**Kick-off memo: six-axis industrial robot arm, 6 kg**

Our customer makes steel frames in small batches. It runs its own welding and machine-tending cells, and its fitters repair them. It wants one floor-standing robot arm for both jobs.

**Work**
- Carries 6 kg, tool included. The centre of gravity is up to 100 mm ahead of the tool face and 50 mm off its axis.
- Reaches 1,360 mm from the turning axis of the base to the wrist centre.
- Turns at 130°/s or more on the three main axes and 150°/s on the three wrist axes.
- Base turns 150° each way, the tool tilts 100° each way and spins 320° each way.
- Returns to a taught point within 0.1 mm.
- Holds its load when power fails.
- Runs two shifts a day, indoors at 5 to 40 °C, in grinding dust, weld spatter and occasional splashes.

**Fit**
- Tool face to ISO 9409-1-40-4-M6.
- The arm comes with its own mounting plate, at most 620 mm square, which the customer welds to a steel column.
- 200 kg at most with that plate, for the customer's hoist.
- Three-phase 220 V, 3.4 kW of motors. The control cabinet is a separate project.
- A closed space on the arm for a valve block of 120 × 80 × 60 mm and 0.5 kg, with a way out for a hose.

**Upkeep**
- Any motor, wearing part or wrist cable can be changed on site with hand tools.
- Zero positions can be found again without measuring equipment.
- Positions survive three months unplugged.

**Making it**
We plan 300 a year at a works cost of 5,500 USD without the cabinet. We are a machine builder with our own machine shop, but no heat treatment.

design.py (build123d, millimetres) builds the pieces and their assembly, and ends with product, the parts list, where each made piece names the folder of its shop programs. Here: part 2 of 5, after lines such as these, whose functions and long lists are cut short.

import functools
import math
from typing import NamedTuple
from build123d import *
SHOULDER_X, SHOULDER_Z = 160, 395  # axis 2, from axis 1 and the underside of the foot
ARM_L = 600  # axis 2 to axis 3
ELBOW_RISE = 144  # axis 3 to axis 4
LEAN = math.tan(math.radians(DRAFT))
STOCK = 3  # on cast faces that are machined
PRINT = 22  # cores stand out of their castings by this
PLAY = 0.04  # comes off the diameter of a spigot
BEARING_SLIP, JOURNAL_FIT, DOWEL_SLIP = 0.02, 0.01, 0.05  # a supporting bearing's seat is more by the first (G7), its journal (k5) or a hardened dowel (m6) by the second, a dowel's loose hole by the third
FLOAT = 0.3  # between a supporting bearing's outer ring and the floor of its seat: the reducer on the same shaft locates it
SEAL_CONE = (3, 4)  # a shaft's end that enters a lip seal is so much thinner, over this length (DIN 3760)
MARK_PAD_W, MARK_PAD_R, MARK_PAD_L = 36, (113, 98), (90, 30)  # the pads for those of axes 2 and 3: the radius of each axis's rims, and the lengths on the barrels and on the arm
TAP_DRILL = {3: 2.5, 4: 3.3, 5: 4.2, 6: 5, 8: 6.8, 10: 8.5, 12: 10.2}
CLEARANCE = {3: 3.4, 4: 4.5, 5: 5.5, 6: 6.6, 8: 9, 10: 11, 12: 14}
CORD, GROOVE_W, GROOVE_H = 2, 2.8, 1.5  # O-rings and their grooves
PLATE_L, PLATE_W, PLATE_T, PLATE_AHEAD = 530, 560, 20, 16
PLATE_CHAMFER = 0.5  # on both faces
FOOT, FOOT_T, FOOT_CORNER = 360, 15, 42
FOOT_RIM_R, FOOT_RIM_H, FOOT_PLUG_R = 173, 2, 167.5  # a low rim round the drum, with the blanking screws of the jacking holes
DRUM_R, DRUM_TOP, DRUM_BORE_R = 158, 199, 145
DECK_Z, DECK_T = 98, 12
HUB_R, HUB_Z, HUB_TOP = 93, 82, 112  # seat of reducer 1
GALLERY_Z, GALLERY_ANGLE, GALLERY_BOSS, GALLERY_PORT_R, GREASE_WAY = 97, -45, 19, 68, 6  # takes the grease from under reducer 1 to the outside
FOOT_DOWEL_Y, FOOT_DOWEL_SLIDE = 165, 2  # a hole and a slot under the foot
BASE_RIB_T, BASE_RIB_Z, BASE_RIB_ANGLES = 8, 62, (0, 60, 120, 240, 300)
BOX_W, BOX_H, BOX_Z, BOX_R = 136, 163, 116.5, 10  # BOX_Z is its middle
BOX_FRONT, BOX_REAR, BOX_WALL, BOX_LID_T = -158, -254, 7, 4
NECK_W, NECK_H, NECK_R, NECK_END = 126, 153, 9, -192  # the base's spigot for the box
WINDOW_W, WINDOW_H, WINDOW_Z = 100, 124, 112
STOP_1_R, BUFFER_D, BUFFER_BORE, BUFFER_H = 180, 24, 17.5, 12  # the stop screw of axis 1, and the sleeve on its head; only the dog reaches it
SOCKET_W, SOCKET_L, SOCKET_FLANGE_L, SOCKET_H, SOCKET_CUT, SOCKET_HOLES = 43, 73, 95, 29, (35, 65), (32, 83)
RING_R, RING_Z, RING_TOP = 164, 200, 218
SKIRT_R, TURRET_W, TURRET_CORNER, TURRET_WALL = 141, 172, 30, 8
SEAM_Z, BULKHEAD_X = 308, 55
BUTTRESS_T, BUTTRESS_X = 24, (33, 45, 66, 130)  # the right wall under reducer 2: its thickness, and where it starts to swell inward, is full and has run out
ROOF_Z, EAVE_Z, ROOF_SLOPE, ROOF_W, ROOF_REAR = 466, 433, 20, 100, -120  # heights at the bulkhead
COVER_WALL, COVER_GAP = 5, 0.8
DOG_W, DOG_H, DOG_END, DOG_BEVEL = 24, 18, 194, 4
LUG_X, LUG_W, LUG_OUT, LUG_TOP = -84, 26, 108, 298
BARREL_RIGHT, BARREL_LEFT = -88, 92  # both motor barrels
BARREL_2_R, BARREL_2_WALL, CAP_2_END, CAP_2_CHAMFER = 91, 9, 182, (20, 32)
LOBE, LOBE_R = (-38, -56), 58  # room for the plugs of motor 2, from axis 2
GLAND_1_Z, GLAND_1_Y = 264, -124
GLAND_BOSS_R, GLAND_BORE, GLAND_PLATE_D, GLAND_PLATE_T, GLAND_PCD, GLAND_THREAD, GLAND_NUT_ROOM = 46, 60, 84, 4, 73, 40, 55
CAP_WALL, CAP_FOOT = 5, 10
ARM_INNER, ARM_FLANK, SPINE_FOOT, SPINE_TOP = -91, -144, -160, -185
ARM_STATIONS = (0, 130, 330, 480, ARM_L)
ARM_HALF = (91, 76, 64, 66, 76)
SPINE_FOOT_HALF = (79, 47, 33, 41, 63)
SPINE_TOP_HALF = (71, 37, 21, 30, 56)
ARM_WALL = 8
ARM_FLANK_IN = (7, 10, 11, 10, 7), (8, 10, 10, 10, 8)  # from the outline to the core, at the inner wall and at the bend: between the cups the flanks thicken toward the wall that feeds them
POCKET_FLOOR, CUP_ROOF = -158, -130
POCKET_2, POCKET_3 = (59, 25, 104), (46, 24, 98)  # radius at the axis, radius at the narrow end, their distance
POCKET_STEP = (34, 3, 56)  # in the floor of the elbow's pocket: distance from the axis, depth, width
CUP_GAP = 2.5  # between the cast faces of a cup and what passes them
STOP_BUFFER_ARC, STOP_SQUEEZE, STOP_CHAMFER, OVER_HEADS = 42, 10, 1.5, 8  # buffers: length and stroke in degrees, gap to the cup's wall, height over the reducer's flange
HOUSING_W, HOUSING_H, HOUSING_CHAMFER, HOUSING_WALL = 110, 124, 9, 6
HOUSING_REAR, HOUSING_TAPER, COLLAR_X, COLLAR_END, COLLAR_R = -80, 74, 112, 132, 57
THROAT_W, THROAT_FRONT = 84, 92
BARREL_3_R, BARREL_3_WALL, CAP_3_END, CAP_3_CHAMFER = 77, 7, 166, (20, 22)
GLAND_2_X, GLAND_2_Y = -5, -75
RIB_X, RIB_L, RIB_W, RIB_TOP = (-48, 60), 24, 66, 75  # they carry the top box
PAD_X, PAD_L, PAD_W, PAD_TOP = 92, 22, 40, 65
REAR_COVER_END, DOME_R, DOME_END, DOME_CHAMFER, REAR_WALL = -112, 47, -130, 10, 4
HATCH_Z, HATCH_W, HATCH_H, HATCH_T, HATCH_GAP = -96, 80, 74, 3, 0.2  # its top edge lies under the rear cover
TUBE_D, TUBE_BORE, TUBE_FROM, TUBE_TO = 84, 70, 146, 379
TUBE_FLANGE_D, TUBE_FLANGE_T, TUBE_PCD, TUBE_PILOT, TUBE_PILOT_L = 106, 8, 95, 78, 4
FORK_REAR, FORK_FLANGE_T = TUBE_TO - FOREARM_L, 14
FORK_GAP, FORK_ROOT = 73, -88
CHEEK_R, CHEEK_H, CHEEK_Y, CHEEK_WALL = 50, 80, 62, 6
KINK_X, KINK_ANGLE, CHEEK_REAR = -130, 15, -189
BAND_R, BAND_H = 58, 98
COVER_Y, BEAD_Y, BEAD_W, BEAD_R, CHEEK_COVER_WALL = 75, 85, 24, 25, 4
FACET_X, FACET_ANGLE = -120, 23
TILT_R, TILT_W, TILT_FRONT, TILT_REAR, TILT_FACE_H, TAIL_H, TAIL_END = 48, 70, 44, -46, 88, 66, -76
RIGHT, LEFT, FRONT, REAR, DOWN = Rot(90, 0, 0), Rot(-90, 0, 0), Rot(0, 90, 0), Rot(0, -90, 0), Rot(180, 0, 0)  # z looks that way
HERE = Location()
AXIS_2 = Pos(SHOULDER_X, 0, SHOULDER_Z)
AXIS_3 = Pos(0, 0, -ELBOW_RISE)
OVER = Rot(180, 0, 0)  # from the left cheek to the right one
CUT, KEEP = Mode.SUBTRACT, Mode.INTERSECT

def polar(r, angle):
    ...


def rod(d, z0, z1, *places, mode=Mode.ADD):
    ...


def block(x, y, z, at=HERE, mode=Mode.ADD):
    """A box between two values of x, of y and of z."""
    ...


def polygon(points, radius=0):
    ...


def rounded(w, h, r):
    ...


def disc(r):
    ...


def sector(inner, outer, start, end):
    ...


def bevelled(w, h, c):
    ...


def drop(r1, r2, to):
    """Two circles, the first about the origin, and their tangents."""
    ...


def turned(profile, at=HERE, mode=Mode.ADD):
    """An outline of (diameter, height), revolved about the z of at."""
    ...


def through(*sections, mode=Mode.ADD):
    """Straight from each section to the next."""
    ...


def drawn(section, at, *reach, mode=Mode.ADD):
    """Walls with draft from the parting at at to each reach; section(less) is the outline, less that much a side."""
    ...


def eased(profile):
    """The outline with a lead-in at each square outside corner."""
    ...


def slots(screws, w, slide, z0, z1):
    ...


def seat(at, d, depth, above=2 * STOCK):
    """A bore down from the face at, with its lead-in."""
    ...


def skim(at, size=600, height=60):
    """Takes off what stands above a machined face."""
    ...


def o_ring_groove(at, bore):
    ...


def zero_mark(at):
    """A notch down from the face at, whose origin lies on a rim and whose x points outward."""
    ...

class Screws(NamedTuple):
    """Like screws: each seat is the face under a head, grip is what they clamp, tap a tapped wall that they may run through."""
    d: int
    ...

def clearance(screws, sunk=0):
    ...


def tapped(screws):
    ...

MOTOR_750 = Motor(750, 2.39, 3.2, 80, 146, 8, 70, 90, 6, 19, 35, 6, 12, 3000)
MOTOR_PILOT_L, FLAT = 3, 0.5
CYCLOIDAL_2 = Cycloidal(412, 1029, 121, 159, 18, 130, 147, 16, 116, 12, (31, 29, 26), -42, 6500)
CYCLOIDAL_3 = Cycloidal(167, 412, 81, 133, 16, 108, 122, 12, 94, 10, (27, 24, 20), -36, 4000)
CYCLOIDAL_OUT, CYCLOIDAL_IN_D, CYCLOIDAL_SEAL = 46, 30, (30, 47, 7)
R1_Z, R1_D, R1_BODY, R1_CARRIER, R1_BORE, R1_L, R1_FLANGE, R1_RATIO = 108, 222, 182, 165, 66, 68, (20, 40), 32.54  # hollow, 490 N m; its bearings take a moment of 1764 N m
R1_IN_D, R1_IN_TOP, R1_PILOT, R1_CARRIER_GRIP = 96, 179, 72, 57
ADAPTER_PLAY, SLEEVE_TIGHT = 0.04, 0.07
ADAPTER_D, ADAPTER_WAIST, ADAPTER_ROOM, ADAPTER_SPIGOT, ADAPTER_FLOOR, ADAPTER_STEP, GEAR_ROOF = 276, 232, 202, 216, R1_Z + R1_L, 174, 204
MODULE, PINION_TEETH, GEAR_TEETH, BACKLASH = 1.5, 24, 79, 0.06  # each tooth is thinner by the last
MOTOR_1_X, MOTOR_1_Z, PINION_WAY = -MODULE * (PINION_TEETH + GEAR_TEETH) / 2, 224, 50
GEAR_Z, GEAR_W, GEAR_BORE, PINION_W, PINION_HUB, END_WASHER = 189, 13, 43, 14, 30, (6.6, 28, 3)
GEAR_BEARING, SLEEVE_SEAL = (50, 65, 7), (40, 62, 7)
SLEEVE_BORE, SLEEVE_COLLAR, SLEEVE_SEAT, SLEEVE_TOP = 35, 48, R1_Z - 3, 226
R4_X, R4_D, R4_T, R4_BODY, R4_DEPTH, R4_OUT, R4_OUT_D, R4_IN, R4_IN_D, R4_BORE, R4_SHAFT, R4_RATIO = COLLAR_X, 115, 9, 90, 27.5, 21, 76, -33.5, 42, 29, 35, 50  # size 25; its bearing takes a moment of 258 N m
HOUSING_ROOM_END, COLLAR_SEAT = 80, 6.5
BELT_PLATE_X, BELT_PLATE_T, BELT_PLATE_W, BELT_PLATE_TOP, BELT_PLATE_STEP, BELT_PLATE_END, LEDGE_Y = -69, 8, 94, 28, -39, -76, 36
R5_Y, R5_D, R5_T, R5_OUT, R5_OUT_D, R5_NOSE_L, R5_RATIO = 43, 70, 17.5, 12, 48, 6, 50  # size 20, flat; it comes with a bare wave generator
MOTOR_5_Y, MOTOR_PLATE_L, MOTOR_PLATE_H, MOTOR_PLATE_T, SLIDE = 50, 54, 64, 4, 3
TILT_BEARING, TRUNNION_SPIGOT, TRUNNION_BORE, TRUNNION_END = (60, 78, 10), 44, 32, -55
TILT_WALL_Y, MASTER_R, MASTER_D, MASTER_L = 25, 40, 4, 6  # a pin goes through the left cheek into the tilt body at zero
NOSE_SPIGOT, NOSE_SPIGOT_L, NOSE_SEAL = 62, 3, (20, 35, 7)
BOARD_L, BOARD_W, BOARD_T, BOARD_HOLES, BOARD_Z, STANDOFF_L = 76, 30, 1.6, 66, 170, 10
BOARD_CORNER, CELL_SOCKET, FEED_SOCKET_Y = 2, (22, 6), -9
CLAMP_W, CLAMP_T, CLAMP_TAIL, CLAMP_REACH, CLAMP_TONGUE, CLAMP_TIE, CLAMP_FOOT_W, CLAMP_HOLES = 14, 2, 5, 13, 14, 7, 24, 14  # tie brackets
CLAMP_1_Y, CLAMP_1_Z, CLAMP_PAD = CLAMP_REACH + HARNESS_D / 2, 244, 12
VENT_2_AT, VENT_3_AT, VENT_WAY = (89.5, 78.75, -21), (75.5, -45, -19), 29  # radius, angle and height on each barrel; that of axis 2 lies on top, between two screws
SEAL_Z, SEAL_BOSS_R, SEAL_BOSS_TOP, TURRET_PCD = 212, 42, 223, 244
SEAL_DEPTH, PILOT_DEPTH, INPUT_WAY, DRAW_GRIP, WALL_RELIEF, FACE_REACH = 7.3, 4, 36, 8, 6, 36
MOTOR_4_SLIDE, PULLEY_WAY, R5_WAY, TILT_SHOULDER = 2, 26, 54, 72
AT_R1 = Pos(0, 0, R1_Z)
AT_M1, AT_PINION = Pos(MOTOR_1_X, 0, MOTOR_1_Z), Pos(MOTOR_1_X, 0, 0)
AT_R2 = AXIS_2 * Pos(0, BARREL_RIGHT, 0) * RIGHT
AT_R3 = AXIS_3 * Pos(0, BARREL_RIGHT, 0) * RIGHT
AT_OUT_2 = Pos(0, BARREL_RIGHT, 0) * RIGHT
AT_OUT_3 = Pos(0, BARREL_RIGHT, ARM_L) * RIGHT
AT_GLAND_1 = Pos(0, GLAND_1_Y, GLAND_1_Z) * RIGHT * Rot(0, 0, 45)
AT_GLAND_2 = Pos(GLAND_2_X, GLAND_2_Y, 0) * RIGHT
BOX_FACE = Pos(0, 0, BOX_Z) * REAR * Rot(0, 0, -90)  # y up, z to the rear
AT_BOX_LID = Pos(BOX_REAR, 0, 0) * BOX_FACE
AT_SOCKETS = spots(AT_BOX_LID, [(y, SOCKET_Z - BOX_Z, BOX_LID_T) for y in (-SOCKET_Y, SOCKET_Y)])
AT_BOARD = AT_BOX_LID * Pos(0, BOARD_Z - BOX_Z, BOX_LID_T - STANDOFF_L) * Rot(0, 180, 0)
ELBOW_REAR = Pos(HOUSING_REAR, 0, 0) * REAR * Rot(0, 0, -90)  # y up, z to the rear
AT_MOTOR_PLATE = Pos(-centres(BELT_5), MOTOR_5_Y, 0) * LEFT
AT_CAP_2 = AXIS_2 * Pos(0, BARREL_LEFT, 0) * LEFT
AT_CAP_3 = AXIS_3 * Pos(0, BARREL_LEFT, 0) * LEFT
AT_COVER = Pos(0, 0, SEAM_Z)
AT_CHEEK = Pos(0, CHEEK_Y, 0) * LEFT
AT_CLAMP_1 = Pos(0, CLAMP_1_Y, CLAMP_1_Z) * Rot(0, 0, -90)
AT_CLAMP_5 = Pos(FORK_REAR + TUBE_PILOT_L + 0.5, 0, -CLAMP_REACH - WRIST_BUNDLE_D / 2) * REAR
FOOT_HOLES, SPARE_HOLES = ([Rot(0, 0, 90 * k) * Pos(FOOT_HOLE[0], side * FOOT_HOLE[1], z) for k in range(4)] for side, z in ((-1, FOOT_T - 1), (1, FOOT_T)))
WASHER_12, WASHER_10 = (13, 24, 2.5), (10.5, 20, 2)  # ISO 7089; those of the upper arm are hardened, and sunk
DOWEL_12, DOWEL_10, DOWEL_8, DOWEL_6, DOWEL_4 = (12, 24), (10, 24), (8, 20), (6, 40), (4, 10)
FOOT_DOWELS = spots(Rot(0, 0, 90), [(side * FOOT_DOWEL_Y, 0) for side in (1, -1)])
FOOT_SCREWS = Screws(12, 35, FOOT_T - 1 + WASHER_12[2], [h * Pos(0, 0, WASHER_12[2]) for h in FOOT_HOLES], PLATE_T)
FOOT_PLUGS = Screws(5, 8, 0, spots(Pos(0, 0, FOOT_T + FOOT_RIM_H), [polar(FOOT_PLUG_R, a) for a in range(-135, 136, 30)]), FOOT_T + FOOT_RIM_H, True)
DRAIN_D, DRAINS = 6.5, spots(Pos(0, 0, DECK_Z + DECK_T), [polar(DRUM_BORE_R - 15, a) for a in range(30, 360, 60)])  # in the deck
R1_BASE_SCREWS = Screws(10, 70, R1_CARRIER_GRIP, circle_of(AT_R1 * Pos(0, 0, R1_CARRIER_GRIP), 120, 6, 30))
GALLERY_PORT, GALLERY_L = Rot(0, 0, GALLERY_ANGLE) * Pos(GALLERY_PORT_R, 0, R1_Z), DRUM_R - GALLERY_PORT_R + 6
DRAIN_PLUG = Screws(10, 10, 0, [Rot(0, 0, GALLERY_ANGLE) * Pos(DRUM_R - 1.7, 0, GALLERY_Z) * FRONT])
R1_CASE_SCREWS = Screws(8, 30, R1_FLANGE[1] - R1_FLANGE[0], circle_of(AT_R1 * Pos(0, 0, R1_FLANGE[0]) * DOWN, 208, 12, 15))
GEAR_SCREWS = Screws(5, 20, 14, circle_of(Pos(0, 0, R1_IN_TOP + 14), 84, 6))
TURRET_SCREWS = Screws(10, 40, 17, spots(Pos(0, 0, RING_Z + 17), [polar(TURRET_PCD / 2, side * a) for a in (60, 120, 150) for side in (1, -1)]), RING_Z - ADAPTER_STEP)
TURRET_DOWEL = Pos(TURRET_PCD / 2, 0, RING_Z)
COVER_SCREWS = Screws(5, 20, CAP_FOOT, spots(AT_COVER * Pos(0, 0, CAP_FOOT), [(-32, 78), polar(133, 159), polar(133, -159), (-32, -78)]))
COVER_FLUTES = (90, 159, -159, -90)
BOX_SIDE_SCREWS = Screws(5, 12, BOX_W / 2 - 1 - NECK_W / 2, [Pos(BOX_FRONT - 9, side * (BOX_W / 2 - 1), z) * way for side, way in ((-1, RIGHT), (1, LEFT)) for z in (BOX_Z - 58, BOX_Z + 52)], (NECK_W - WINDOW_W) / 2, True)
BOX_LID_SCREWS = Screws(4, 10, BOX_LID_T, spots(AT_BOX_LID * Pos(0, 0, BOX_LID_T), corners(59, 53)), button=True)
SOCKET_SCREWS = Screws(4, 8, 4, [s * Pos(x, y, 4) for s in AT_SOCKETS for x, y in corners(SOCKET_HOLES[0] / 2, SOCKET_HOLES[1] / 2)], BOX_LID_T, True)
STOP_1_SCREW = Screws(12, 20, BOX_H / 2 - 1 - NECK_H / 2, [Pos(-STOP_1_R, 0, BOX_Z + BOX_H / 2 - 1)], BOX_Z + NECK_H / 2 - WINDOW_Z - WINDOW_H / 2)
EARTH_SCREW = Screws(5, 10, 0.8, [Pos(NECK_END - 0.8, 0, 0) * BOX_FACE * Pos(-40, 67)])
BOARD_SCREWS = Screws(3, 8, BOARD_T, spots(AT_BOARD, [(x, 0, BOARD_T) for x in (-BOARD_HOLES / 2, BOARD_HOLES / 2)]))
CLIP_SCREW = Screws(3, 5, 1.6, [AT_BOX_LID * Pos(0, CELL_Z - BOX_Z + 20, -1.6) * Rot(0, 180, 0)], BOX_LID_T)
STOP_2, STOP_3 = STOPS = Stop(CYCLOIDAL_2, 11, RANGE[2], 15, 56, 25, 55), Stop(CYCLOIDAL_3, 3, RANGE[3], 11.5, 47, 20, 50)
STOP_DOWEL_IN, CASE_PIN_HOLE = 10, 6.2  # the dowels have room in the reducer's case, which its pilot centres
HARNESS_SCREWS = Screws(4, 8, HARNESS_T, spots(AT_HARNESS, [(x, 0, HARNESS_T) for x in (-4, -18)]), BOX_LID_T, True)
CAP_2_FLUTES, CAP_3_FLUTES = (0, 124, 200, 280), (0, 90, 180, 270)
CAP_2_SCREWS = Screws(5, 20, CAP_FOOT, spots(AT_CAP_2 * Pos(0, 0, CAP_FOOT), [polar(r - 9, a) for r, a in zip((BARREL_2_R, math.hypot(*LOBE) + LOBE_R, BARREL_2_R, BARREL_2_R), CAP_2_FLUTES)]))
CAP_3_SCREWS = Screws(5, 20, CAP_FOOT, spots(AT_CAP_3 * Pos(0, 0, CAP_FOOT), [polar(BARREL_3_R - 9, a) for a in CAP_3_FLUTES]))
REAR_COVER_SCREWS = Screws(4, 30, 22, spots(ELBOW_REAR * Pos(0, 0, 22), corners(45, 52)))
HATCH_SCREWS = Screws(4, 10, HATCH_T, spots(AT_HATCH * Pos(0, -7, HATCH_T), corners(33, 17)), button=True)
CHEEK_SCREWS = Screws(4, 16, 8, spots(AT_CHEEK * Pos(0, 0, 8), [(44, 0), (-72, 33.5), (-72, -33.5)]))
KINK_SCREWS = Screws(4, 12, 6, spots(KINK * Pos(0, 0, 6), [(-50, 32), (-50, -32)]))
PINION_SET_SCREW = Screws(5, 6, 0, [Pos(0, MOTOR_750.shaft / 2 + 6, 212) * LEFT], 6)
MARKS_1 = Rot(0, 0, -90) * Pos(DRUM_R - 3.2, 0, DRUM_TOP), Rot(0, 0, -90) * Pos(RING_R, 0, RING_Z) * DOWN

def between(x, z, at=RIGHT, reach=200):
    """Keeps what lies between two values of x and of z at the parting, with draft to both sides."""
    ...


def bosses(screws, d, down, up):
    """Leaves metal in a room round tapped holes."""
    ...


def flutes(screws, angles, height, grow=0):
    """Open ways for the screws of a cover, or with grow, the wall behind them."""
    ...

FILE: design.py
@functools.cache
def base_body():
    top, rim = DRUM_TOP + STOCK, FOOT_T + FOOT_RIM_H
    end = NECK_END - 2 * STOCK + 0.2
    with BuildPart() as p:
        drawn(lambda less: bevelled(FOOT - 2 * less, FOOT - 2 * less, FOOT_CORNER), HERE, -STOCK, FOOT_T)
        turned([(0, FOOT_T), (2 * FOOT_RIM_R + 1, FOOT_T), (2 * FOOT_RIM_R, rim), (2 * DRUM_R, rim), (2 * (DRUM_R - (top - rim) * LEAN), top), (0, top)])
        fillet(p.edges().filter_by(GeomType.CIRCLE).filter_by(lambda e: abs(e.radius - DRUM_R) < 0.01), 4)
        drawn(lambda less: Pos((end - 110) / 2, 0) * rounded(-end - 110 - 2 * less, BOX_W + 6 - 2 * less, 4), HERE, -STOCK, top)  # pad of the connector box
        fillet(p.edges().filter_by(lambda e: e.length > 100 and abs(e.tangent_at(0.5).Z) > 0.99 and 1 - DRUM_R < e.position_at(0.5).X < 0), 4)
    return p.part


@functools.cache
def base_room():
    d, floor, high = 2 * DRUM_BORE_R, DECK_Z + DECK_T, DRUM_TOP + STOCK + PRINT
    with BuildPart() as p:
        turned([(0, -PRINT), (d + 2, -PRINT), (d + 4, 0), (d + 4, DECK_Z - 6), (d - 8, DECK_Z), (2 * HUB_R + 16, DECK_Z), (2 * HUB_R, HUB_Z), (34, HUB_Z),
                (34, HUB_TOP), (2 * HUB_R, HUB_TOP), (2 * HUB_R + 12, floor), (d - 12, floor), (d, floor + 6), (d, DRUM_TOP), (d - 2, high), (0, high)])
        for a in BASE_RIB_ANGLES:
            rib = polygon([(HUB_R - 10, HUB_Z + 1), (DRUM_R, BASE_RIB_Z), (DRUM_R, DECK_Z + 1), (HUB_R - 10, DECK_Z + 1)])
            extrude(Rot(0, 0, a) * RIGHT * rib, BASE_RIB_T / 2, both=True, mode=CUT)
        rod(GALLERY_BOSS, HUB_R - DRUM_R - 5, 0, *DRAIN_PLUG.seats, mode=CUT)
        extrude(Pos(-125, 0, WINDOW_Z - BOX_Z) * BOX_FACE * rounded(WINDOW_W, WINDOW_H, 8), -NECK_END - 125 + STOCK + PRINT)
    return p.part


def box_section(less):
    return rounded(BOX_W - 2 * less, BOX_H - 2 * less, BOX_R - less / 2)


@functools.cache
def connector_box_body():
    with BuildPart() as p:
        drawn(box_section, Pos(BOX_FRONT, 0, 0) * BOX_FACE, -STOCK, BOX_FRONT - BOX_REAR + STOCK)
    return p.part


@functools.cache
def connector_box_room():
    with BuildPart() as p:
        drawn(lambda less: box_section(BOX_WALL + 1.8 * less), Pos(BOX_FRONT, 0, 0) * BOX_FACE, -STOCK - PRINT, BOX_FRONT - BOX_REAR + STOCK + PRINT)
        bosses(BOX_LID_SCREWS, 12, 22, STOCK)
    return p.part


def dee(rear, r, w, corner, front):
    """Round behind, flat at the sides, cut off square in front."""
    with BuildSketch() as flat:
        with Locations((rear + r, 0)):
            Circle(r)
            Rectangle(front - rear, w, align=(Align.MIN, Align.CENTER))
        with Locations((front, 0)):
            Rectangle(front - rear + 1, w, align=(Align.MAX, Align.CENTER), mode=KEEP)
        fillet(flat.vertices().filter_by(lambda v: v.X < front - 1 and abs(v.Y) > 1), corner)
    return flat.sketch


def plan(less, front):
    return dee(less - SKIRT_R, SKIRT_R - less, TURRET_W - 2 * less, TURRET_CORNER - less, front)


def gable(x, rise, less):
    """The turret's section ahead of its cover."""
    half = [(TURRET_W / 2 - less, RING_TOP - 6 + less * 0.75), (TURRET_W / 2 - less, EAVE_Z + rise - less / 2), (ROOF_W / 2 - less / 2, ROOF_Z + rise - less)]
    with BuildSketch() as flat:
        add(polygon([*half, (0, ROOF_Z + rise - less + 1), *[(-y, z) for y, z in half[::-1]]]))
        fillet(flat.vertices().filter_by(lambda v: v.Y > SEAM_Z and abs(v.X) > 1), 14 - less)
    return Plane.YZ.offset(x).location * flat.sketch


def turret_front(less, rear):
    """Rises from the skirt into the shoulder barrel."""
    with BuildPart() as p:
        through(gable(rear - 3, (rear - 3 - BULKHEAD_X) * 0.18, less), gable(SHOULDER_X - 20, 14, less), gable(SHOULDER_X + 50, -70, less))
        r, flare = SKIRT_R - less, SHOULDER_X + 42 - less
        with BuildSketch(Plane.XZ):
            with BuildLine():
                Polyline((flare, SEAM_Z + 18 + less), (flare, 2 * ROOF_Z), (0, 2 * ROOF_Z), (0, RING_Z), (r, RING_Z), (r, RING_TOP + 22))
                TangentArc((r, RING_TOP + 22), (flare, SEAM_Z + 18 + less), tangent=(0, 1))
            make_face()
        revolve(axis=Axis.Z, mode=KEEP)
        between((rear, 400), (0, 600))
    return p.part


def shoulder(less):
    """The left end of the shoulder barrel, seen from the left."""
    return drop(BARREL_2_R - less, LOBE_R - less, (LOBE[0], -LOBE[1]))


def gland_boss(at, height):
    d = 2 * GLAND_BOSS_R
    with BuildSketch(Plane(at * Plane.XZ.location), mode=Mode.PRIVATE) as half:
        with BuildLine():
            Polyline((d / 2 + 14, -height), (d / 2 + 14, -height - 12), (0, -height - 12), (0, STOCK), (d / 2, STOCK), (d / 2 + 3, 9 - height))
            TangentArc((d / 2 + 3, 9 - height), (d / 2 + 14, -height), tangent=(3, 6 - height))
        make_face()
    revolve(half.sketch, Axis(at.position, Plane(at).z_dir))


def mark_pad(rim, less):
    return Pos(rim - 14, 0) * rounded(28 - 2 * less, MARK_PAD_W - 2 * less, 2)


def dog(y):
    """A section of the peg that meets the stop of axis 1; its end is bevelled."""
    root, end = RING_R - 20, DOG_END - max(abs(y) * LEAN, abs(y) + DOG_BEVEL - DOG_W / 2)
    return Pos((root + end) / 2, y, RING_Z + 1 + DOG_H / 2) * RIGHT * rounded(end - root, DOG_H - 2 * abs(y) * LEAN, DOG_BEVEL)


@functools.cache
def turret_body():
    with BuildPart() as p:
        turned([(0, RING_Z - 10), (2 * RING_R, RING_Z - 10), (2 * RING_R, RING_TOP - 2), (2 * RING_R - 12, RING_TOP + 4), (0, RING_TOP + 4)])
        between((-300, 300), (RING_Z - 5.5, RING_TOP + 2.5))
        through(*[dog(y) for y in (-DOG_W / 2, DOG_BEVEL - DOG_W / 2, 0, DOG_W / 2 - DOG_BEVEL, DOG_W / 2)])
        with BuildPart():
            extrude(Pos(0, 0, RING_TOP - 6) * plan(0, BULKHEAD_X + 10), SEAM_Z - RING_TOP + 20)
            between((-300, 300), (0, SEAM_Z + STOCK + 1))
        add(turret_front(0, BULKHEAD_X))
        fillet(p.edges().filter_by(lambda e: all(RING_TOP < v.Z < RING_TOP + 3 and math.hypot(v.X, v.Y) < SKIRT_R + 1 for v in e.vertices())), 6)
        drawn(lambda less: Pos(0, RING_TOP + 3) * rounded(50 - 2 * less, 16 - 2 * less, 3), RIGHT, STOCK - GLAND_1_Y)  # web under the gland's boss
        drawn(lambda less: disc(BARREL_2_R - less), AXIS_2 * RIGHT, STOCK - BARREL_RIGHT)
        drawn(shoulder, AXIS_2 * LEFT, BARREL_LEFT + STOCK)
        through(*[AT_R2 * Pos(0, 0, z) * mark_pad(MARK_PAD_R[0], z * LEAN) for z in (-MARK_PAD_L[0], STOCK)])
        with BuildPart():
            gland_boss(AT_GLAND_1, -GLAND_1_Y - TURRET_W / 2)
            block((-100, 100), (-200, 0), (RING_Z + 5, SEAM_Z - 2), mode=KEEP)
            between((-300, 300), (0, SEAM_Z - 1))
        through(*[Pos(LUG_X, y, (LUG_TOP + RING_Z + 8) / 2) * RIGHT * rounded(w, LUG_TOP - RING_Z - 8 - less, 5)
                  for y, w, less in ((4 - TURRET_W / 2, LUG_W + 16, 0), (7 - LUG_OUT, LUG_W, 1), (-LUG_OUT, LUG_W - 12, 2))])
    return p.part


def reducer_wall(r):
    """The cored bores in the wall between a cycloidal reducer and its motor."""
    return [(0, STOCK + PRINT), (r.pilot - 5, STOCK + PRINT), (r.pilot - 4, STOCK), (r.pilot - 4, -r.flange - WALL_RELIEF),
            (CYCLOIDAL_IN_D, -r.flange - WALL_RELIEF), (CYCLOIDAL_IN_D, r.motor_z - 2 * STOCK), (0, r.motor_z - 2 * STOCK)]


def buttress():
    """Takes the moment of axis 2 from the reducer's seat past the corner of the cover's seat into the floor."""
    walls = (0, TURRET_WALL, BUTTRESS_T, BUTTRESS_T, TURRET_WALL, 0)
    outline = polygon([(x, wall - TURRET_W / 2) for x, wall in zip((BUTTRESS_X[0], *BUTTRESS_X, BUTTRESS_X[-1]), walls)])
    with BuildPart() as p:
        extrude(Pos(0, 0, RING_Z) * outline, SHOULDER_Z - RING_Z)
        add(turret_body(), mode=KEEP)
    return p.part


@functools.cache
def turret_room():
    web = BARREL_RIGHT - CYCLOIDAL_2.motor_z + 2
    with BuildPart() as p:
        extrude(Pos(0, 0, RING_TOP) * plan(TURRET_WALL, BULKHEAD_X + 15), SEAM_Z - RING_TOP + 40)
        between((-300, 300), (0, SEAM_Z + STOCK + PRINT))
        add(turret_front(TURRET_WALL, BULKHEAD_X - PRINT))
        add(buttress(), mode=CUT)
        rod(2 * BARREL_2_R - 4, BARREL_RIGHT - web, 10, AT_R2, mode=CUT)
        through(*[AXIS_2 * LEFT * Pos(0, 0, y) * s for y, s in ((web, disc(BARREL_2_R - BARREL_2_WALL)), (TURRET_WALL + 1, disc(BARREL_2_R - BARREL_2_WALL)))])
        through(*[AXIS_2 * LEFT * Pos(0, 0, y) * shoulder(BARREL_2_WALL + 0.5 + y * LEAN) for y in (TURRET_WALL, BARREL_LEFT + STOCK + PRINT)])
        turned(reducer_wall(CYCLOIDAL_2), AT_R2)
        turned([(0, -50), (GLAND_BORE + 4, -50), (GLAND_BORE + 4, -22), (GLAND_BORE - 2 * STOCK, -16), (GLAND_BORE - 2 * STOCK, STOCK), (GLAND_BORE - 2 * STOCK - 1, STOCK + PRINT), (0, STOCK + PRINT)], AT_GLAND_1)
        rod(2 * SEAL_BOSS_R, RING_TOP - 1, SEAL_BOSS_TOP, mode=CUT)
        extrude(AT_CLAMP_1 * Pos(-2, 0) * rounded(CLAMP_PAD + 2, CLAMP_FOOT_W + 2, 3), RING_TOP - CLAMP_1_Z - 1, mode=CUT)
        extrude(AT_M1 * Pos(0, 0, 2) * rounded(MOTOR_750.side + 4, MOTOR_750.side + 4, 8), -10, mode=CUT)
        bosses(COVER_SCREWS, 16, 26, STOCK + 1)
        bosses(CAP_2_SCREWS, 15, 26, STOCK)
    return p.part


def cover_shape(less, low):
    """The hood over motor 1, less a wall."""
    slope = math.radians(ROOF_SLOPE)
    fall, run, eave = (ROOF_Z - EAVE_Z) * math.cos(slope), (ROOF_REAR - BULKHEAD_X) / math.cos(slope), (TURRET_W - ROOF_W) / 2
    roof = Pos(BULKHEAD_X, 0, ROOF_Z) * Rot(0, -ROOF_SLOPE, 0) * Pos(0, 0, -less)
    with BuildPart() as p:
        top = dee(run + less / 2, 70, ROOF_W - less, 34, 60)
        through(roof * top, *[roof * Pos(0, 0, -k * fall) * dee(run + less / 2 - k * (eave - 2), 70 + 70 * k, ROOF_W - less + 2 * k * eave, 34, 60) for k in (7,)])
        through(*[Pos(0, 0, z) * plan(less + (z - SEAM_Z) * LEAN, BULKHEAD_X + 20) for z in (low, ROOF_Z + 20)], mode=KEEP)
        fillet([e for e in p.edges() if min(v.Z for v in e.vertices()) > SEAM_Z + 20 and min(v.X for v in e.vertices()) < BULKHEAD_X - 20 and not flush(p.part, e)], 14 - less)
    return p.part


def flush(part, edge):
    """True where the two faces at an edge run into each other without a crease."""
    middle = edge.position_at(0.5)
    normals = [f.normal_at(middle) for f in part.faces() if any(edge.is_same(e) for e in f.edges())]
    return normals[0].dot(normals[-1]) > 0.995


@functools.cache
def turret_cover_body():
    with BuildPart() as p:
        add(cover_shape(0, SEAM_Z - STOCK))
        drawn(lambda less: Pos(BULKHEAD_X + STOCK + 1.5 - 150, 0) * bevelled(300 - 2 * less, 400, 1), AT_COVER * Pos(0, 0, -STOCK - 1), 200, mode=KEEP)
        flutes(COVER_SCREWS, COVER_FLUTES, 130)
    return p.part

@functools.cache
def turret_cover_room():
    with BuildPart() as p:
        add(cover_shape(COVER_WALL, SEAM_Z - STOCK - 1))
        flutes(COVER_SCREWS, COVER_FLUTES, 130, COVER_WALL)
    return p.part


def cap(section, length, chamfer_by, less, low):
    """A motor cap: drawn walls, a wide chamfer and a flat end."""
    start, (inward, down) = BARREL_LEFT * LEAN + less, chamfer_by
    with BuildPart() as p:
        through(*[Pos(0, 0, z) * section(start + z * LEAN + more) for z, more in ((low, 0), (length - down - less / 3, 0), (length - less, inward - less / 2))])
        fillet(p.edges().filter_by(lambda e: min(v.Z for v in e.vertices()) > 1 and abs(e.position_at(0).Z - e.position_at(0.5).Z) < 0.01), 3)
    return p.part


CAP_2 = (shoulder, CAP_2_END - BARREL_LEFT, CAP_2_CHAMFER), CAP_2_SCREWS.on(AT_CAP_2), CAP_2_FLUTES
CAP_3 = (lambda less: disc(BARREL_3_R - less), CAP_3_END - BARREL_LEFT, CAP_3_CHAMFER), CAP_3_SCREWS.on(AT_CAP_3), CAP_3_FLUTES


def cap_body(shape, screws, angles):
    with BuildPart() as p:
        add(cap(*shape, 0, -STOCK))
        flutes(screws, angles, shape[1])
    return p.part


def cap_room(shape, screws, angles):
    with BuildPart() as p:
        add(cap(*shape, CAP_WALL, -STOCK - 1))
        flutes(screws, angles, shape[1], CAP_WALL - 1)
    return p.part


def arm_outline(y, halves, less=0):
    """Round at both axes and waisted between them."""
    side = [Vector(h - less, z) for h, z in zip(halves, ARM_STATIONS)]
    a, b = (math.degrees(math.atan2(halves[i] - halves[j], abs(ARM_STATIONS[i] - ARM_STATIONS[j]))) for i, j in ((0, 1), (-1, -2)))
    low, high = Vector(polar(side[0].X, a)), Vector(0, ARM_L) + Vector(polar(side[-1].X, -b))
    with BuildSketch() as flat:
        with BuildLine():
            flank = Spline(low, *side[1:-1], high, tangents=(polar(1, 90 + a), polar(1, 90 - b)))
            ThreePointArc(high, (0, ARM_L + side[-1].X), (-high.X, high.Y))
            mirror(flank, Plane.YZ)
            ThreePointArc((-low.X, low.Y), (0, -side[0].X), low)
        make_face()
    return Pos(0, y, 0) * RIGHT * flat.sketch


@functools.cache
def upper_arm_body():
    with BuildPart() as p:
        through(arm_outline(ARM_INNER + STOCK, ARM_HALF), arm_outline(ARM_FLANK, ARM_HALF, (ARM_INNER - ARM_FLANK) * LEAN),
                arm_outline(SPINE_FOOT, SPINE_FOOT_HALF), arm_outline(SPINE_TOP, SPINE_TOP_HALF))
        for y, r in ((ARM_FLANK, 8), (SPINE_FOOT, 10), (SPINE_TOP, 4)):
            fillet(p.edges().filter_by(lambda e: all(abs(e.position_at(t).Y - y) < 0.01 for t in (0, 0.5, 1))), r)
        for rim, up in zip(MARK_PAD_R, (0, ARM_L)):
            through(*[Pos(0, ARM_INNER - z, up) * RIGHT * mark_pad(rim, z * LEAN) for z in (-STOCK, MARK_PAD_L[1])])
    return p.part


ARM_ENDS = (AT_OUT_2, CYCLOIDAL_2, POCKET_2, 1), (AT_OUT_3, CYCLOIDAL_3, POCKET_3, -1)


@functools.cache
def upper_arm_room():
    depth = lambda y: BARREL_RIGHT - y
    at_wall, at_bend = ([half - less for half, less in zip(ARM_HALF, row)] for row in ARM_FLANK_IN)
    with BuildPart() as p:
        through(arm_outline(ARM_INNER - ARM_WALL, at_wall), arm_outline(ARM_FLANK + 5, at_bend),
                arm_outline(SPINE_FOOT + 5, SPINE_FOOT_HALF, ARM_WALL - 1), arm_outline(SPINE_TOP + ARM_WALL - 1, SPINE_TOP_HALF, ARM_WALL - 2))
        block((-200, 200), (-300, 0), (POCKET_2[0] - 2, ARM_L - POCKET_3[0] + 2), mode=KEEP)
        for (at, r, (wide, narrow, length), way), stop in zip(ARM_ENDS, STOPS):
            through(*[at * Pos(0, 0, depth(y)) * drop(wide - less, narrow - less, (0, way * length)) for y, less in ((CUP_ROOF - 5, 4), (SPINE_TOP, 0), (SPINE_TOP - PRINT, 1))])
            cup, inner = 2 * (stop.outer + CUP_GAP), 2 * (stop.inner - CUP_GAP)
            turned([(0, 0), (cup + 2 * ARM_WALL, 0), (cup + 2 * ARM_WALL, stop.roof + 2), (2 * wide - 14, depth(POCKET_FLOOR)), (0, depth(POCKET_FLOOR))], at, CUT)
            turned([(0, -PRINT), (cup - 1, -PRINT), (cup, 0), (cup, stop.roof - STOP_CHAMFER), (cup - 2 * STOP_CHAMFER, stop.roof), (inner, stop.roof), (inner, depth(CUP_ROOF)), (0, depth(CUP_ROOF))], at)
            for z, radius in ((r.flange + OVER_HEADS, r.pilot / 2 + CUP_GAP), (depth(CUP_ROOF), inner / 2 - 1)):  # the lug
                extrude(at * Pos(0, 0, z) * sector(radius, cup / 2 + 1, *stop.lug), stop.roof + 1 - z, mode=CUT)
        start, down, w = POCKET_STEP
        block((-w / 2, w / 2), (-start, -POCKET_3[0] - 4), (-down, 5), AT_OUT_3 * Pos(0, 0, depth(POCKET_FLOOR)))
    return p.part


def housing_section(x, less):
    """A box with bevelled edges; its top and bottom fall away from the parting."""
    w, h, c = HOUSING_W / 2 - less, HOUSING_H / 2 - less, HOUSING_CHAMFER - less / 2
    half = [(0, h + 0.8), (w - c, h), (w, h - c), (w, c - h), (w - c, -h), (0, -h - 0.8)]
    with BuildSketch() as flat:
        add(polygon([*half, *[(-y, z) for y, z in half[-2:0:-1]]]))
        fillet(flat.vertices().filter_by(lambda v: abs(v.X) > 1), 5)
    return Plane.YZ.offset(x).location * flat.sketch


def throat(less, rear, low):
    return polygon([(rear + less, -HOUSING_H / 2 + 14), (rear + less, low + less), (BARREL_3_R - 4 - less, low + less), (THROAT_FRONT - less, -HOUSING_H / 2 + 14)])


@functools.cache
def elbow_housing_body():
    with BuildPart() as p:
        extrude(housing_section(HOUSING_REAR - 10, 0), COLLAR_X - HOUSING_REAR + 10)
        turned([(0, -100), (170, -100), (170, HOUSING_TAPER), (2 * COLLAR_R - 6, COLLAR_X), (0, COLLAR_X)], FRONT, KEEP)
        rod(2 * COLLAR_R, COLLAR_X - 14, COLLAR_X + 10, FRONT)
        drawn(lambda less: throat(less, HOUSING_REAR - 10, -ELBOW_RISE - 6), RIGHT, -THROAT_W / 2, THROAT_W / 2)
        between((HOUSING_REAR - STOCK - 1, COLLAR_X + STOCK + 1), (-400, 400))
        drawn(lambda less: disc(BARREL_3_R - less), AXIS_3 * RIGHT, -BARREL_LEFT - 2 * STOCK, STOCK - BARREL_RIGHT)
        fillet(p.edges().filter_by(GeomType.CIRCLE).filter_by(lambda e: e.length > 2 * BARREL_3_R and abs(abs(e.arc_center.Y) - THROAT_W / 2) < 0.1), 4)
        through(*[AT_R3 * Pos(0, 0, z) * mark_pad(MARK_PAD_R[1], z * LEAN) for z in (-MARK_PAD_L[0], STOCK)])
        for x, length, w, top in (*[(x, RIB_L, RIB_W, RIB_TOP + 2) for x in RIB_X], (PAD_X, PAD_L, PAD_W, PAD_TOP)):
            drawn(lambda less: Pos(x, top - 12) * rounded(length - 2 * less, 24 - 2 * less, 1.5), RIGHT, -w / 2, w / 2)
        with BuildPart():
            gland_boss(AT_GLAND_2, -GLAND_2_Y - HOUSING_W / 2)
            extrude(housing_section(HOUSING_REAR, -0.01).moved(Pos(0, -30, 0)), 200, mode=KEEP)
    return p.part


@functools.cache
def elbow_housing_room():
    rear, web = HOUSING_REAR - STOCK - PRINT, BARREL_RIGHT - CYCLOIDAL_3.motor_z + 2
    with BuildPart() as p:
        extrude(housing_section(rear - 5, HOUSING_WALL), HOUSING_ROOM_END - rear + 5)
        drawn(lambda less: throat(less + HOUSING_WALL, rear - 10, HATCH_Z - HATCH_H / 2 + 2) + Pos(0, -50) * rounded(60, 16, 2), RIGHT, -LEDGE_Y, LEDGE_Y)
        rod(R4_BODY - 2 * STOCK, HOUSING_ROOM_END - 20, COLLAR_X + 40, FRONT)
        between((rear, COLLAR_X + STOCK + PRINT), (-400, 400))
        through(*[AXIS_3 * LEFT * Pos(0, 0, y) * disc(BARREL_3_R - BARREL_3_WALL - abs(y) * LEAN) for y in (web, BARREL_LEFT + STOCK + PRINT)])
        turned(reducer_wall(CYCLOIDAL_3), AT_R3)
        turned([(0, -35), (GLAND_BORE + 4, -35), (GLAND_BORE + 4, -22), (GLAND_BORE - 2 * STOCK, -16), (GLAND_BORE - 2 * STOCK, STOCK), (GLAND_BORE - 2 * STOCK - 1, STOCK + PRINT), (0, STOCK + PRINT)], AT_GLAND_2)
        for side in (1, -1):  # ledges of the belt plate
            block((BELT_PLATE_X - 2, BELT_PLATE_X + 16), (side * (LEDGE_Y + 0.5), side * HOUSING_W), (BELT_PLATE_STEP, BELT_PLATE_TOP), mode=CUT)
        bosses(REAR_COVER_SCREWS, 14, 18, STOCK + 1)
        bosses(HATCH_SCREWS, 12, 14, STOCK + 1)
        bosses(CAP_3_SCREWS, 15, 26, 2 * STOCK)
    return p.part


def rear_cover_shape(less, low):
    high, top = HOUSING_REAR - REAR_COVER_END - less, HOUSING_REAR - DOME_END - less
    section = lambda z, more=0: Pos(0, 0, z) * bevelled(HOUSING_W - 2 * (less + z * LEAN + more), HOUSING_H - 2 * (less + z * LEAN + more), HOUSING_CHAMFER - (less + more) / 2)
    with BuildPart() as p:
        through(section(low), section(high - 3), section(high, 3))
        r = DOME_R - less
        turned([(0, high - 1), (2 * r, high - 1), (2 * r - 2, top - DOME_CHAMFER + less / 2), (2 * (r - DOME_CHAMFER - 3) + less, top), (0, top)])
        fillet(p.edges().filter_by(GeomType.CIRCLE).filter_by(lambda e: e.center().Z > high + 1), 3)
    return p.part


def rear_cover_body():
    return rear_cover_shape(0, -STOCK)


def rear_cover_room():
    with BuildPart() as p:
        add(rear_cover_shape(REAR_WALL, -STOCK - 1))
        flutes(REAR_COVER_SCREWS.on(ELBOW_REAR), (45, 135, 225, 315), 12, 1.5)
    return p.part


@functools.cache
def forearm_tube_body():
    length, end, flange = TUBE_TO - TUBE_FROM, TUBE_PILOT_L + STOCK + 1, TUBE_FLANGE_T + STOCK
    with BuildPart() as p:
        rod(TUBE_D + 4, 0, length)
        for z in ((-end, flange), (length - flange, length + end)):
            with BuildPart():
                rod(TUBE_FLANGE_D + 2 * STOCK, z[0] - 1, z[1] + 1)
                between((-100, 100), z)
    return p.part


def cheek(less, rear=CHEEK_REAR):
    """A cheek of the fork and its cover, from the side."""
    with BuildSketch() as flat:
        Circle(CHEEK_R - less)
        Rectangle(-rear - less, CHEEK_H - 2 * less, align=(Align.MAX, Align.CENTER))
        fillet(flat.vertices().filter_by(lambda v: -CHEEK_R < v.X < -1 and abs(v.Y) > 1), 25 + less)
        fillet(flat.vertices().group_by(Axis.X)[0], max(6 - less, 3))
    return flat.sketch


def fork_plan(less, stock):
    y, back = CHEEK_Y + stock - less, FORK_REAR - 40
    half = [(100, y), (KINK_X, y), (back, y - (KINK_X - back) * math.tan(math.radians(KINK_ANGLE)))]
    return polygon([*half, *[(x, -v) for x, v in half[::-1]]])


def fork_band(less, z):
    with BuildPart() as p:
        r = BAND_R - less
        turned([(0, FORK_REAR + 5), (2 * r - 14, FORK_REAR + 5), (2 * r - 12, CHEEK_REAR + 5), (2 * r, KINK_X), (2 * r, FORK_ROOT - 10), (2 * r - 36, FORK_ROOT + 36), (0, FORK_ROOT + 36)], FRONT)
        block((-300, 0), (-100, 100), (-z, z), mode=KEEP)
    return p.part


@functools.cache
def wrist_fork_body():
    with BuildPart() as p:
        extrude(RIGHT * cheek(0, FORK_REAR + 4), CHEEK_Y + 10, both=True)
        add(fork_band(0, BAND_H / 2))
        drawn(lambda less: fork_plan(less, STOCK), HERE, -60, 60, mode=KEEP)
        with BuildPart():
            rod(TUBE_FLANGE_D, FORK_REAR - 10, FORK_REAR + FORK_FLANGE_T + 5, FRONT)
            between((FORK_REAR - STOCK - 1, FORK_REAR + FORK_FLANGE_T + 0.5), (-200, 200), HERE)
        gap = lambda z, root: Pos(root + 100, 0, z) * rounded(200, FORK_GAP + 2 * abs(z) * LEAN, 10)
        through(*[gap(z, FORK_ROOT - back) for z, back in ((-60, 29), (-26, 1), (0, 0), (26, 1), (60, 29))], mode=CUT)
    return p.part


@functools.cache
def wrist_fork_room():
    front, z = FORK_ROOT - CHEEK_WALL - 1, BAND_H / 2 - CHEEK_WALL
    with BuildPart() as p:
        extrude(RIGHT * cheek(CHEEK_WALL, CHEEK_REAR + 2), CHEEK_Y + 40, both=True)
        add(fork_band(CHEEK_WALL + 1, z))
        block((-400, CHEEK_REAR + 8), (-200, 200), (-100, 100), mode=CUT)
        half = [(100, 60), (front - 30, 60), (front, 23)]  # the wall round the gap
        extrude(RIGHT * polygon([*half, *[(x, -v) for x, v in half[::-1]]]), R5_Y + 1, both=True, mode=CUT)
        rod(2 * CHEEK_R, R5_Y, R5_Y + 7, LEFT, mode=CUT)
        rod(2 * CHEEK_R, R5_Y, R5_Y + TILT_BEARING[2] + 1, RIGHT, mode=CUT)
        for side in (1, -1):  # ledges of the motor plate
            block((-MOTOR_PLATE_L / 2, MOTOR_PLATE_L / 2 + 4), (side * 22.5, side * 60), (-16, 2), AT_MOTOR_PLATE, CUT)
        rod(TUBE_BORE, FORK_REAR - 40, CHEEK_REAR + 12, FRONT)
        block((-TUBE_BORE / 2, CLAMP_TAIL + 1), (-CLAMP_FOOT_W / 2, CLAMP_FOOT_W / 2), (-CLAMP_PAD, 2), AT_CLAMP_5, CUT)  # pad of the tie bracket
        rod(R5_WAY - 2 * STOCK, 0, CHEEK_Y, LEFT)
        rod(TILT_SHOULDER - 2 * STOCK, 0, CHEEK_Y, RIGHT)
        drawn(lambda less: fork_plan(less, STOCK + PRINT), HERE, -60, 60, mode=KEEP)
        between((FORK_REAR - STOCK - PRINT, 100), (-200, 200), HERE)
        for screws in (CHEEK_SCREWS, KINK_SCREWS):
            bosses(screws.moved(HERE, OVER), 11, 19, STOCK)
    return p.part


def cheek_cover_shape(less):
    level = lambda y, s: Pos(0, 0, y - CHEEK_Y) * s
    low = 38 - less
    with BuildPart() as p:
        through(level(low, cheek(less - (CHEEK_Y - low) * LEAN)), level(COVER_Y - less, cheek(less + (COVER_Y - CHEEK_Y) * LEAN)))
        fillet(p.edges().group_by(Axis.Z)[-1], 4.5 - less / 1.5)
        through(level(COVER_Y - less - 1, bead(less * 0.4 - 9)), level(BEAD_Y - less, bead(less * 0.4)))
        fillet(p.edges().group_by(Axis.Z)[-1], 3)
        skim(Pos(FACET_X, 0, BEAD_Y - CHEEK_Y) * Rot(0, -FACET_ANGLE, 0) * Pos(0, 0, -less), 300)
    return p.part


def bead(less):
    """The raised way for the belt in a cheek cover."""
    with BuildSketch() as flat:
        Circle(BEAD_R - less)
        Rectangle(-KINK_X + 30, BEAD_W - 2 * less, align=(Align.MAX, Align.CENTER))
        fillet(flat.vertices().filter_by(lambda v: -CHEEK_R < v.X < -1 and abs(v.Y) > 1), 20 + less)
        fillet(flat.vertices().group_by(Axis.X)[0], 6 - less / 2)
    return flat.sketch


def below_seam(drop_by):
    """Takes off what lies under the kinked seam of a cheek cover."""
    far = 100 * math.tan(math.radians(KINK_ANGLE))
    extrude(RIGHT * polygon([(100, -drop_by), (KINK_X, -drop_by), (KINK_X - 100, -far - drop_by), (KINK_X - 100, -60), (100, -60)]), 100, both=True, mode=CUT)


def cheek_cover_body():
    with BuildPart() as p:
        add(cheek_cover_shape(0))
        below_seam(STOCK - 1)
    return p.part


def cheek_cover_room():
    with BuildPart() as p:
        add(cheek_cover_shape(CHEEK_COVER_WALL))
        for screws in (CHEEK_SCREWS.on(AT_CHEEK), KINK_SCREWS.on(AT_CHEEK)):
            for at in screws.seats:
                turned([(0, -30), (12, -30), (14, 15), (0, 15)], Pos(at.position), CUT)
        below_seam(STOCK)
    return p.part


@functools.cache
def tilt_body_body():
    def side(less):
        with BuildSketch() as flat:
            Circle(TILT_R - less)
            Rectangle(TILT_FRONT + STOCK + 2 - less, TILT_FACE_H - 2 * less, align=(Align.MIN, Align.CENTER))
            Rectangle(STOCK - TILT_REAR + 1 - less, TAIL_H - 2 * less, align=(Align.MAX, Align.CENTER))
        return flat.sketch
    with BuildPart() as p:
        drawn(side, RIGHT, -TILT_W / 2 - STOCK + 1, TILT_W / 2 + STOCK - 1)
    return p.part


@functools.cache
def tilt_body_room():
    right, left = 6 - TILT_W / 2, TILT_WALL_Y - 1.5
    with BuildPart() as p:
        rod(2 * TILT_R - 16, right, left, LEFT)
        rod(NOSE_SPIGOT - 4, 26, TILT_FRONT + 40, FRONT)
        extrude(Pos(0, (right + left) / 2, 0) * REAR * rounded(45, left - right, 4), 40 - TILT_REAR)
        between((TILT_REAR - STOCK - PRINT, TILT_FRONT + STOCK + PRINT), (-100, 100))
    return p.part


# ---------------------------------------------------------------- made pieces: base and axis 1
def casting(body, room):
    add(body)
    add(room, mode=CUT)


def plate_outline():
    return Pos(PLATE_AHEAD, 0) * rounded(PLATE_L, PLATE_W, 3)


def make_mounting_plate():
    with BuildPart() as p:
        extrude(plate_outline(), -PLATE_T)
        chamfer(p.edges().filter_by(Plane.XY), PLATE_CHAMFER)
        tapped(FOOT_SCREWS)
        rod(DOWEL_8[0], -DOWEL_8[1] / 2 - 1, 1, *FOOT_DOWELS, mode=CUT)
    return p.part


def make_base():
    with BuildPart() as p:
        casting(base_body(), base_room())
        skim(DOWN)
        skim(Pos(0, 0, DRUM_TOP))
        skim(Pos(NECK_END, 0, 0) * BOX_FACE)
        block((NECK_END - 1, -FOOT / 2), (-BOX_W, BOX_W), (-1, FOOT_T + 1), mode=CUT)
        with BuildPart(mode=CUT):  # leaves the spigot of the connector box
            block((NECK_END - 1, BOX_FRONT), (-BOX_W / 2 - 10, BOX_W / 2 + 10), (FOOT_T, DRUM_TOP + 1))
            extrude(Pos(BOX_FRONT + 1, 0, 0) * BOX_FACE * rounded(NECK_W - 0.2, NECK_H - 0.2, NECK_R), BOX_FRONT - NECK_END + 3, mode=CUT)
        seat(Pos(0, 0, HUB_TOP), R1_CARRIER, HUB_TOP - R1_Z)
        seat(AT_R1, SLEEVE_COLLAR + 1, R1_Z - SLEEVE_SEAT, 1)
        seat(Pos(0, 0, SLEEVE_SEAT), SLEEVE_SEAL[0], SLEEVE_SEAT - HUB_Z + 1, 1)
        rod(CLEARANCE[FOOT_SCREWS.d], -FOOT_T - 1, 1, *FOOT_HOLES, *SPARE_HOLES, mode=CUT)
        rod(WASHER_12[1] + 2, 0, 5, *FOOT_HOLES, mode=CUT)
        rod(DRAIN_D, -DECK_T - 1, 1, *DRAINS, mode=CUT)
        rod(DOWEL_8[0] + DOWEL_SLIP, -1, DOWEL_8[1] / 2 + 1, FOOT_DOWELS[0], mode=CUT)
        slots(Screws(DOWEL_8[0], 0, 0, FOOT_DOWELS[1:]), DOWEL_8[0] + DOWEL_SLIP, FOOT_DOWEL_SLIDE, -1, DOWEL_8[1] / 2 + 1)
        rod(GREASE_WAY, GALLERY_Z - R1_Z, 1, GALLERY_PORT, mode=CUT)
        rod(TAP_DRILL[DRAIN_PLUG.d], -GALLERY_L, 0, *DRAIN_PLUG.seats, mode=CUT)
        zero_mark(MARKS_1[0])
        for screws in (R1_BASE_SCREWS, DRAIN_PLUG, FOOT_PLUGS, BOX_SIDE_SCREWS, STOP_1_SCREW, EARTH_SCREW):
            tapped(screws)
    return p.part


def make_connector_box():
    with BuildPart() as p:
        casting(connector_box_body(), connector_box_room())
        skim(Pos(BOX_FRONT, 0, 0) * BOX_FACE * DOWN)
        skim(AT_BOX_LID)
        extrude(Pos(BOX_FRONT + 1, 0, 0) * BOX_FACE * rounded(NECK_W, NECK_H, NECK_R), BOX_FRONT - NECK_END + 1.5, mode=CUT)
        clearance(BOX_SIDE_SCREWS, 3)
        clearance(STOP_1_SCREW)
        rod(BUFFER_D + 2, 0, 3, *STOP_1_SCREW.seats, mode=CUT)
        tapped(BOX_LID_SCREWS)
    return p.part


STANDOFFS = [Pos(x, BOARD_Z - BOX_Z, BOX_LID_T) * DOWN for x in (-BOARD_HOLES / 2, BOARD_HOLES / 2)]
CLINCH_HOLE = 4.2


def make_connector_plate():
    with BuildPart() as p:
        extrude(rounded(BOX_W - 3, BOX_H - 3, BOX_R - 1), BOX_LID_T)
        for at in AT_SOCKETS:
            extrude(AT_BOX_LID.inverse() * at * rounded(*SOCKET_CUT, 2), -BOX_LID_T, mode=CUT)
        rod(CLINCH_HOLE, -1, BOX_LID_T + 1, *STANDOFFS, mode=CUT)
        clearance(BOX_LID_SCREWS.on(AT_BOX_LID))
        for screws in (SOCKET_SCREWS, CLIP_SCREW, HARNESS_SCREWS):
            tapped(screws.on(AT_BOX_LID))
    return p.part


def make_battery_board():
    with BuildPart() as p:
        extrude(rounded(BOARD_L, BOARD_W, BOARD_CORNER), BOARD_T)
        rod(3.2, -BOARD_T - 1, 1, *BOARD_SCREWS.on(AT_BOARD).seats, mode=CUT)
    return p.part


SLEEVE_OUTLINE = eased([(SLEEVE_BORE, HUB_Z), (SLEEVE_SEAL[0] + SLEEVE_TIGHT, HUB_Z), (SLEEVE_SEAL[0] + SLEEVE_TIGHT, SLEEVE_SEAT), (SLEEVE_COLLAR, SLEEVE_SEAT),
                        (SLEEVE_COLLAR, R1_Z - 0.2), (SLEEVE_SEAL[0], R1_Z - 0.2), (SLEEVE_SEAL[0], SLEEVE_TOP - SEAL_CONE[1]), (SLEEVE_SEAL[0] - SEAL_CONE[0], SLEEVE_TOP), (SLEEVE_BORE, SLEEVE_TOP)])


def make_cable_sleeve():
    with BuildPart() as p:
        turned(SLEEVE_OUTLINE)
    return p.part


ADAPTER_Z, ADAPTER_TOP = R1_Z + R1_FLANGE[1], GEAR_ROOF - 0.5

ADAPTER_OUTLINE = eased([(R1_BODY, ADAPTER_Z + GROOVE_H), (R1_BODY + 2 * GROOVE_W, ADAPTER_Z + GROOVE_H), (R1_BODY + 2 * GROOVE_W, ADAPTER_Z), (ADAPTER_WAIST, ADAPTER_Z),
                         (ADAPTER_WAIST, ADAPTER_STEP), (ADAPTER_D, ADAPTER_STEP), (ADAPTER_D, RING_Z), (ADAPTER_SPIGOT - ADAPTER_PLAY, RING_Z), (ADAPTER_SPIGOT - ADAPTER_PLAY, ADAPTER_TOP),
                         (ADAPTER_ROOM, ADAPTER_TOP), (ADAPTER_ROOM, ADAPTER_FLOOR), (R1_BODY, ADAPTER_FLOOR)])


def make_adapter_ring():
    with BuildPart() as p:
        turned(ADAPTER_OUTLINE)
        tapped(R1_CASE_SCREWS)
        tapped(TURRET_SCREWS)
        rod(DOWEL_10[0], -DOWEL_10[1] / 2 - 1, 1, TURRET_DOWEL, mode=CUT)
    return p.part


def spur(teeth, first):
    """Involute teeth of 20 degrees; first is the angle of a tooth's middle."""
    pitch = MODULE * teeth / 2
    base, tip, root = pitch * math.cos(math.radians(20)), pitch + MODULE, pitch - 1.25 * MODULE
    involute = lambda r: math.tan(a := math.acos(base / r)) - a
    half = lambda r: math.degrees((math.pi * MODULE / 2 - BACKLASH) / (2 * pitch) + involute(pitch) - involute(max(r, base)))
    low = max(base, root + 0.3 * MODULE)
    radii = [low + (tip - low) * k / 3 for k in range(4)]
    foot = half(low) + math.degrees(0.12 * MODULE / root)
    with BuildSketch() as flat:
        with BuildLine():
            for k in range(teeth):
                a, b = first + k * 360 / teeth, first + (k + 1) * 360 / teeth
                Line(polar(root, a - foot), polar(low, a - half(low)))
                Spline(*[polar(r, a - half(r)) for r in radii])
                ThreePointArc(polar(tip, a - half(tip)), polar(tip, a), polar(tip, a + half(tip)))
                Spline(*[polar(r, a + half(r)) for r in radii[::-1]])
                Line(polar(low, a + half(low)), polar(root, a + foot))
                ThreePointArc(polar(root, a + foot), polar(root, (a + b) / 2), polar(root, b - foot))
        make_face()
    return flat.sketch


def tooth_gaps(teeth, first, z0, z1):
    extrude(Pos(0, 0, z0) * (disc(MODULE * teeth / 2 + 3 * MODULE) - spur(teeth, first)), z1 - z0, mode=CUT)


GEAR_TOP, GEAR_TIP, PINION_TIP = GEAR_ROOF + GEAR_BEARING[2], MODULE * (GEAR_TEETH + 2), MODULE * (PINION_TEETH + 2)
GEAR_JOURNAL, GEAR_SHOULDER = GEAR_BEARING[0] + JOURNAL_FIT, GEAR_ROOF - FLOAT
GEAR_OUTLINE = eased([(GEAR_BORE, R1_IN_TOP - 3), (R1_PILOT - PLAY, R1_IN_TOP - 3), (R1_PILOT - PLAY, R1_IN_TOP), (R1_IN_D, R1_IN_TOP), (R1_IN_D, GEAR_Z - 1), (R1_IN_D + 2, GEAR_Z),
                      (GEAR_TIP, GEAR_Z), (GEAR_TIP, GEAR_Z + GEAR_W), (GEAR_BEARING[0] + 4, GEAR_Z + GEAR_W), (GEAR_BEARING[0] + 4, GEAR_SHOULDER), (GEAR_JOURNAL, GEAR_SHOULDER),
                      (GEAR_JOURNAL, GEAR_TOP), (GEAR_BORE, GEAR_TOP)])
PINION_Z, PINION_TOP = MOTOR_1_Z - MOTOR_750.shaft_l, MOTOR_1_Z - MOTOR_PILOT_L - 1
PINION_OUTLINE = eased([(MOTOR_750.shaft, PINION_Z), (PINION_TIP, PINION_Z), (PINION_TIP, PINION_Z + PINION_W), (PINION_HUB + 2, PINION_Z + PINION_W),
                        (PINION_HUB, PINION_Z + PINION_W + 1), (PINION_HUB, PINION_TOP), (MOTOR_750.shaft, PINION_TOP)])


def keyway_top(m):
    return m.shaft / 2 + 0.4 * m.key + 0.4  # DIN 6885


def keyway(m, z0, z1, at=HERE):
    block((0, keyway_top(m)), (-m.key / 2, m.key / 2), (z0, z1), at, CUT)


def make_centre_gear():
    with BuildPart() as p:
        turned(GEAR_OUTLINE)
        tooth_gaps(GEAR_TEETH, 180 + 180 / GEAR_TEETH, GEAR_Z - 1, GEAR_Z + GEAR_W + 1)
        clearance(GEAR_SCREWS, GEAR_W)
    return p.part


def make_pinion():
    with BuildPart() as p:
        turned(PINION_OUTLINE)
        tooth_gaps(PINION_TEETH, 0, PINION_Z - 1, PINION_Z + PINION_W + 1)
        keyway(MOTOR_750, PINION_Z, PINION_TOP)
        rod(PINION_SET_SCREW.d, -MOTOR_750.shaft / 2 - 6, 2, *PINION_SET_SCREW.seats, mode=CUT)
    return p.part


# ---------------------------------------------------------------- made pieces: turret, upper arm and elbow
def motor_face_d(m):
    return m.pcd + 2 * m.screw + 4


def reducer_seats(stop, at, m, case_screws, motor_screws, vent):
    """Both sides of the wall between a cycloidal reducer and its motor."""
    r = stop.reducer
    rod(r.d + 2 * FACE_REACH, 0, 3 * STOCK, at, mode=CUT)
    seat(at, r.pilot, r.flange + 1)
    o_ring_groove(at, r.pilot)
    face = at * Pos(0, 0, r.motor_z) * DOWN
    rod(motor_face_d(m), 0, 3 * STOCK, face, mode=CUT)
    seat(face, m.pilot, PILOT_DEPTH, 1)
    seat(face * Pos(0, 0, -PILOT_DEPTH), CYCLOIDAL_SEAL[1], SEAL_DEPTH, 1)
    rod(INPUT_WAY, r.motor_z, 0, at, mode=CUT)
    rod(DOWEL_6[0], -STOP_DOWEL_IN - 0.5, 1, *[at * place for place in stop.dowels], mode=CUT)
    rod(TAP_DRILL[vent.d], -VENT_WAY, 0, *vent.seats, mode=CUT)
    for screws in (case_screws, motor_screws, vent):
        tapped(screws)


GLAND_DEPTH = 17
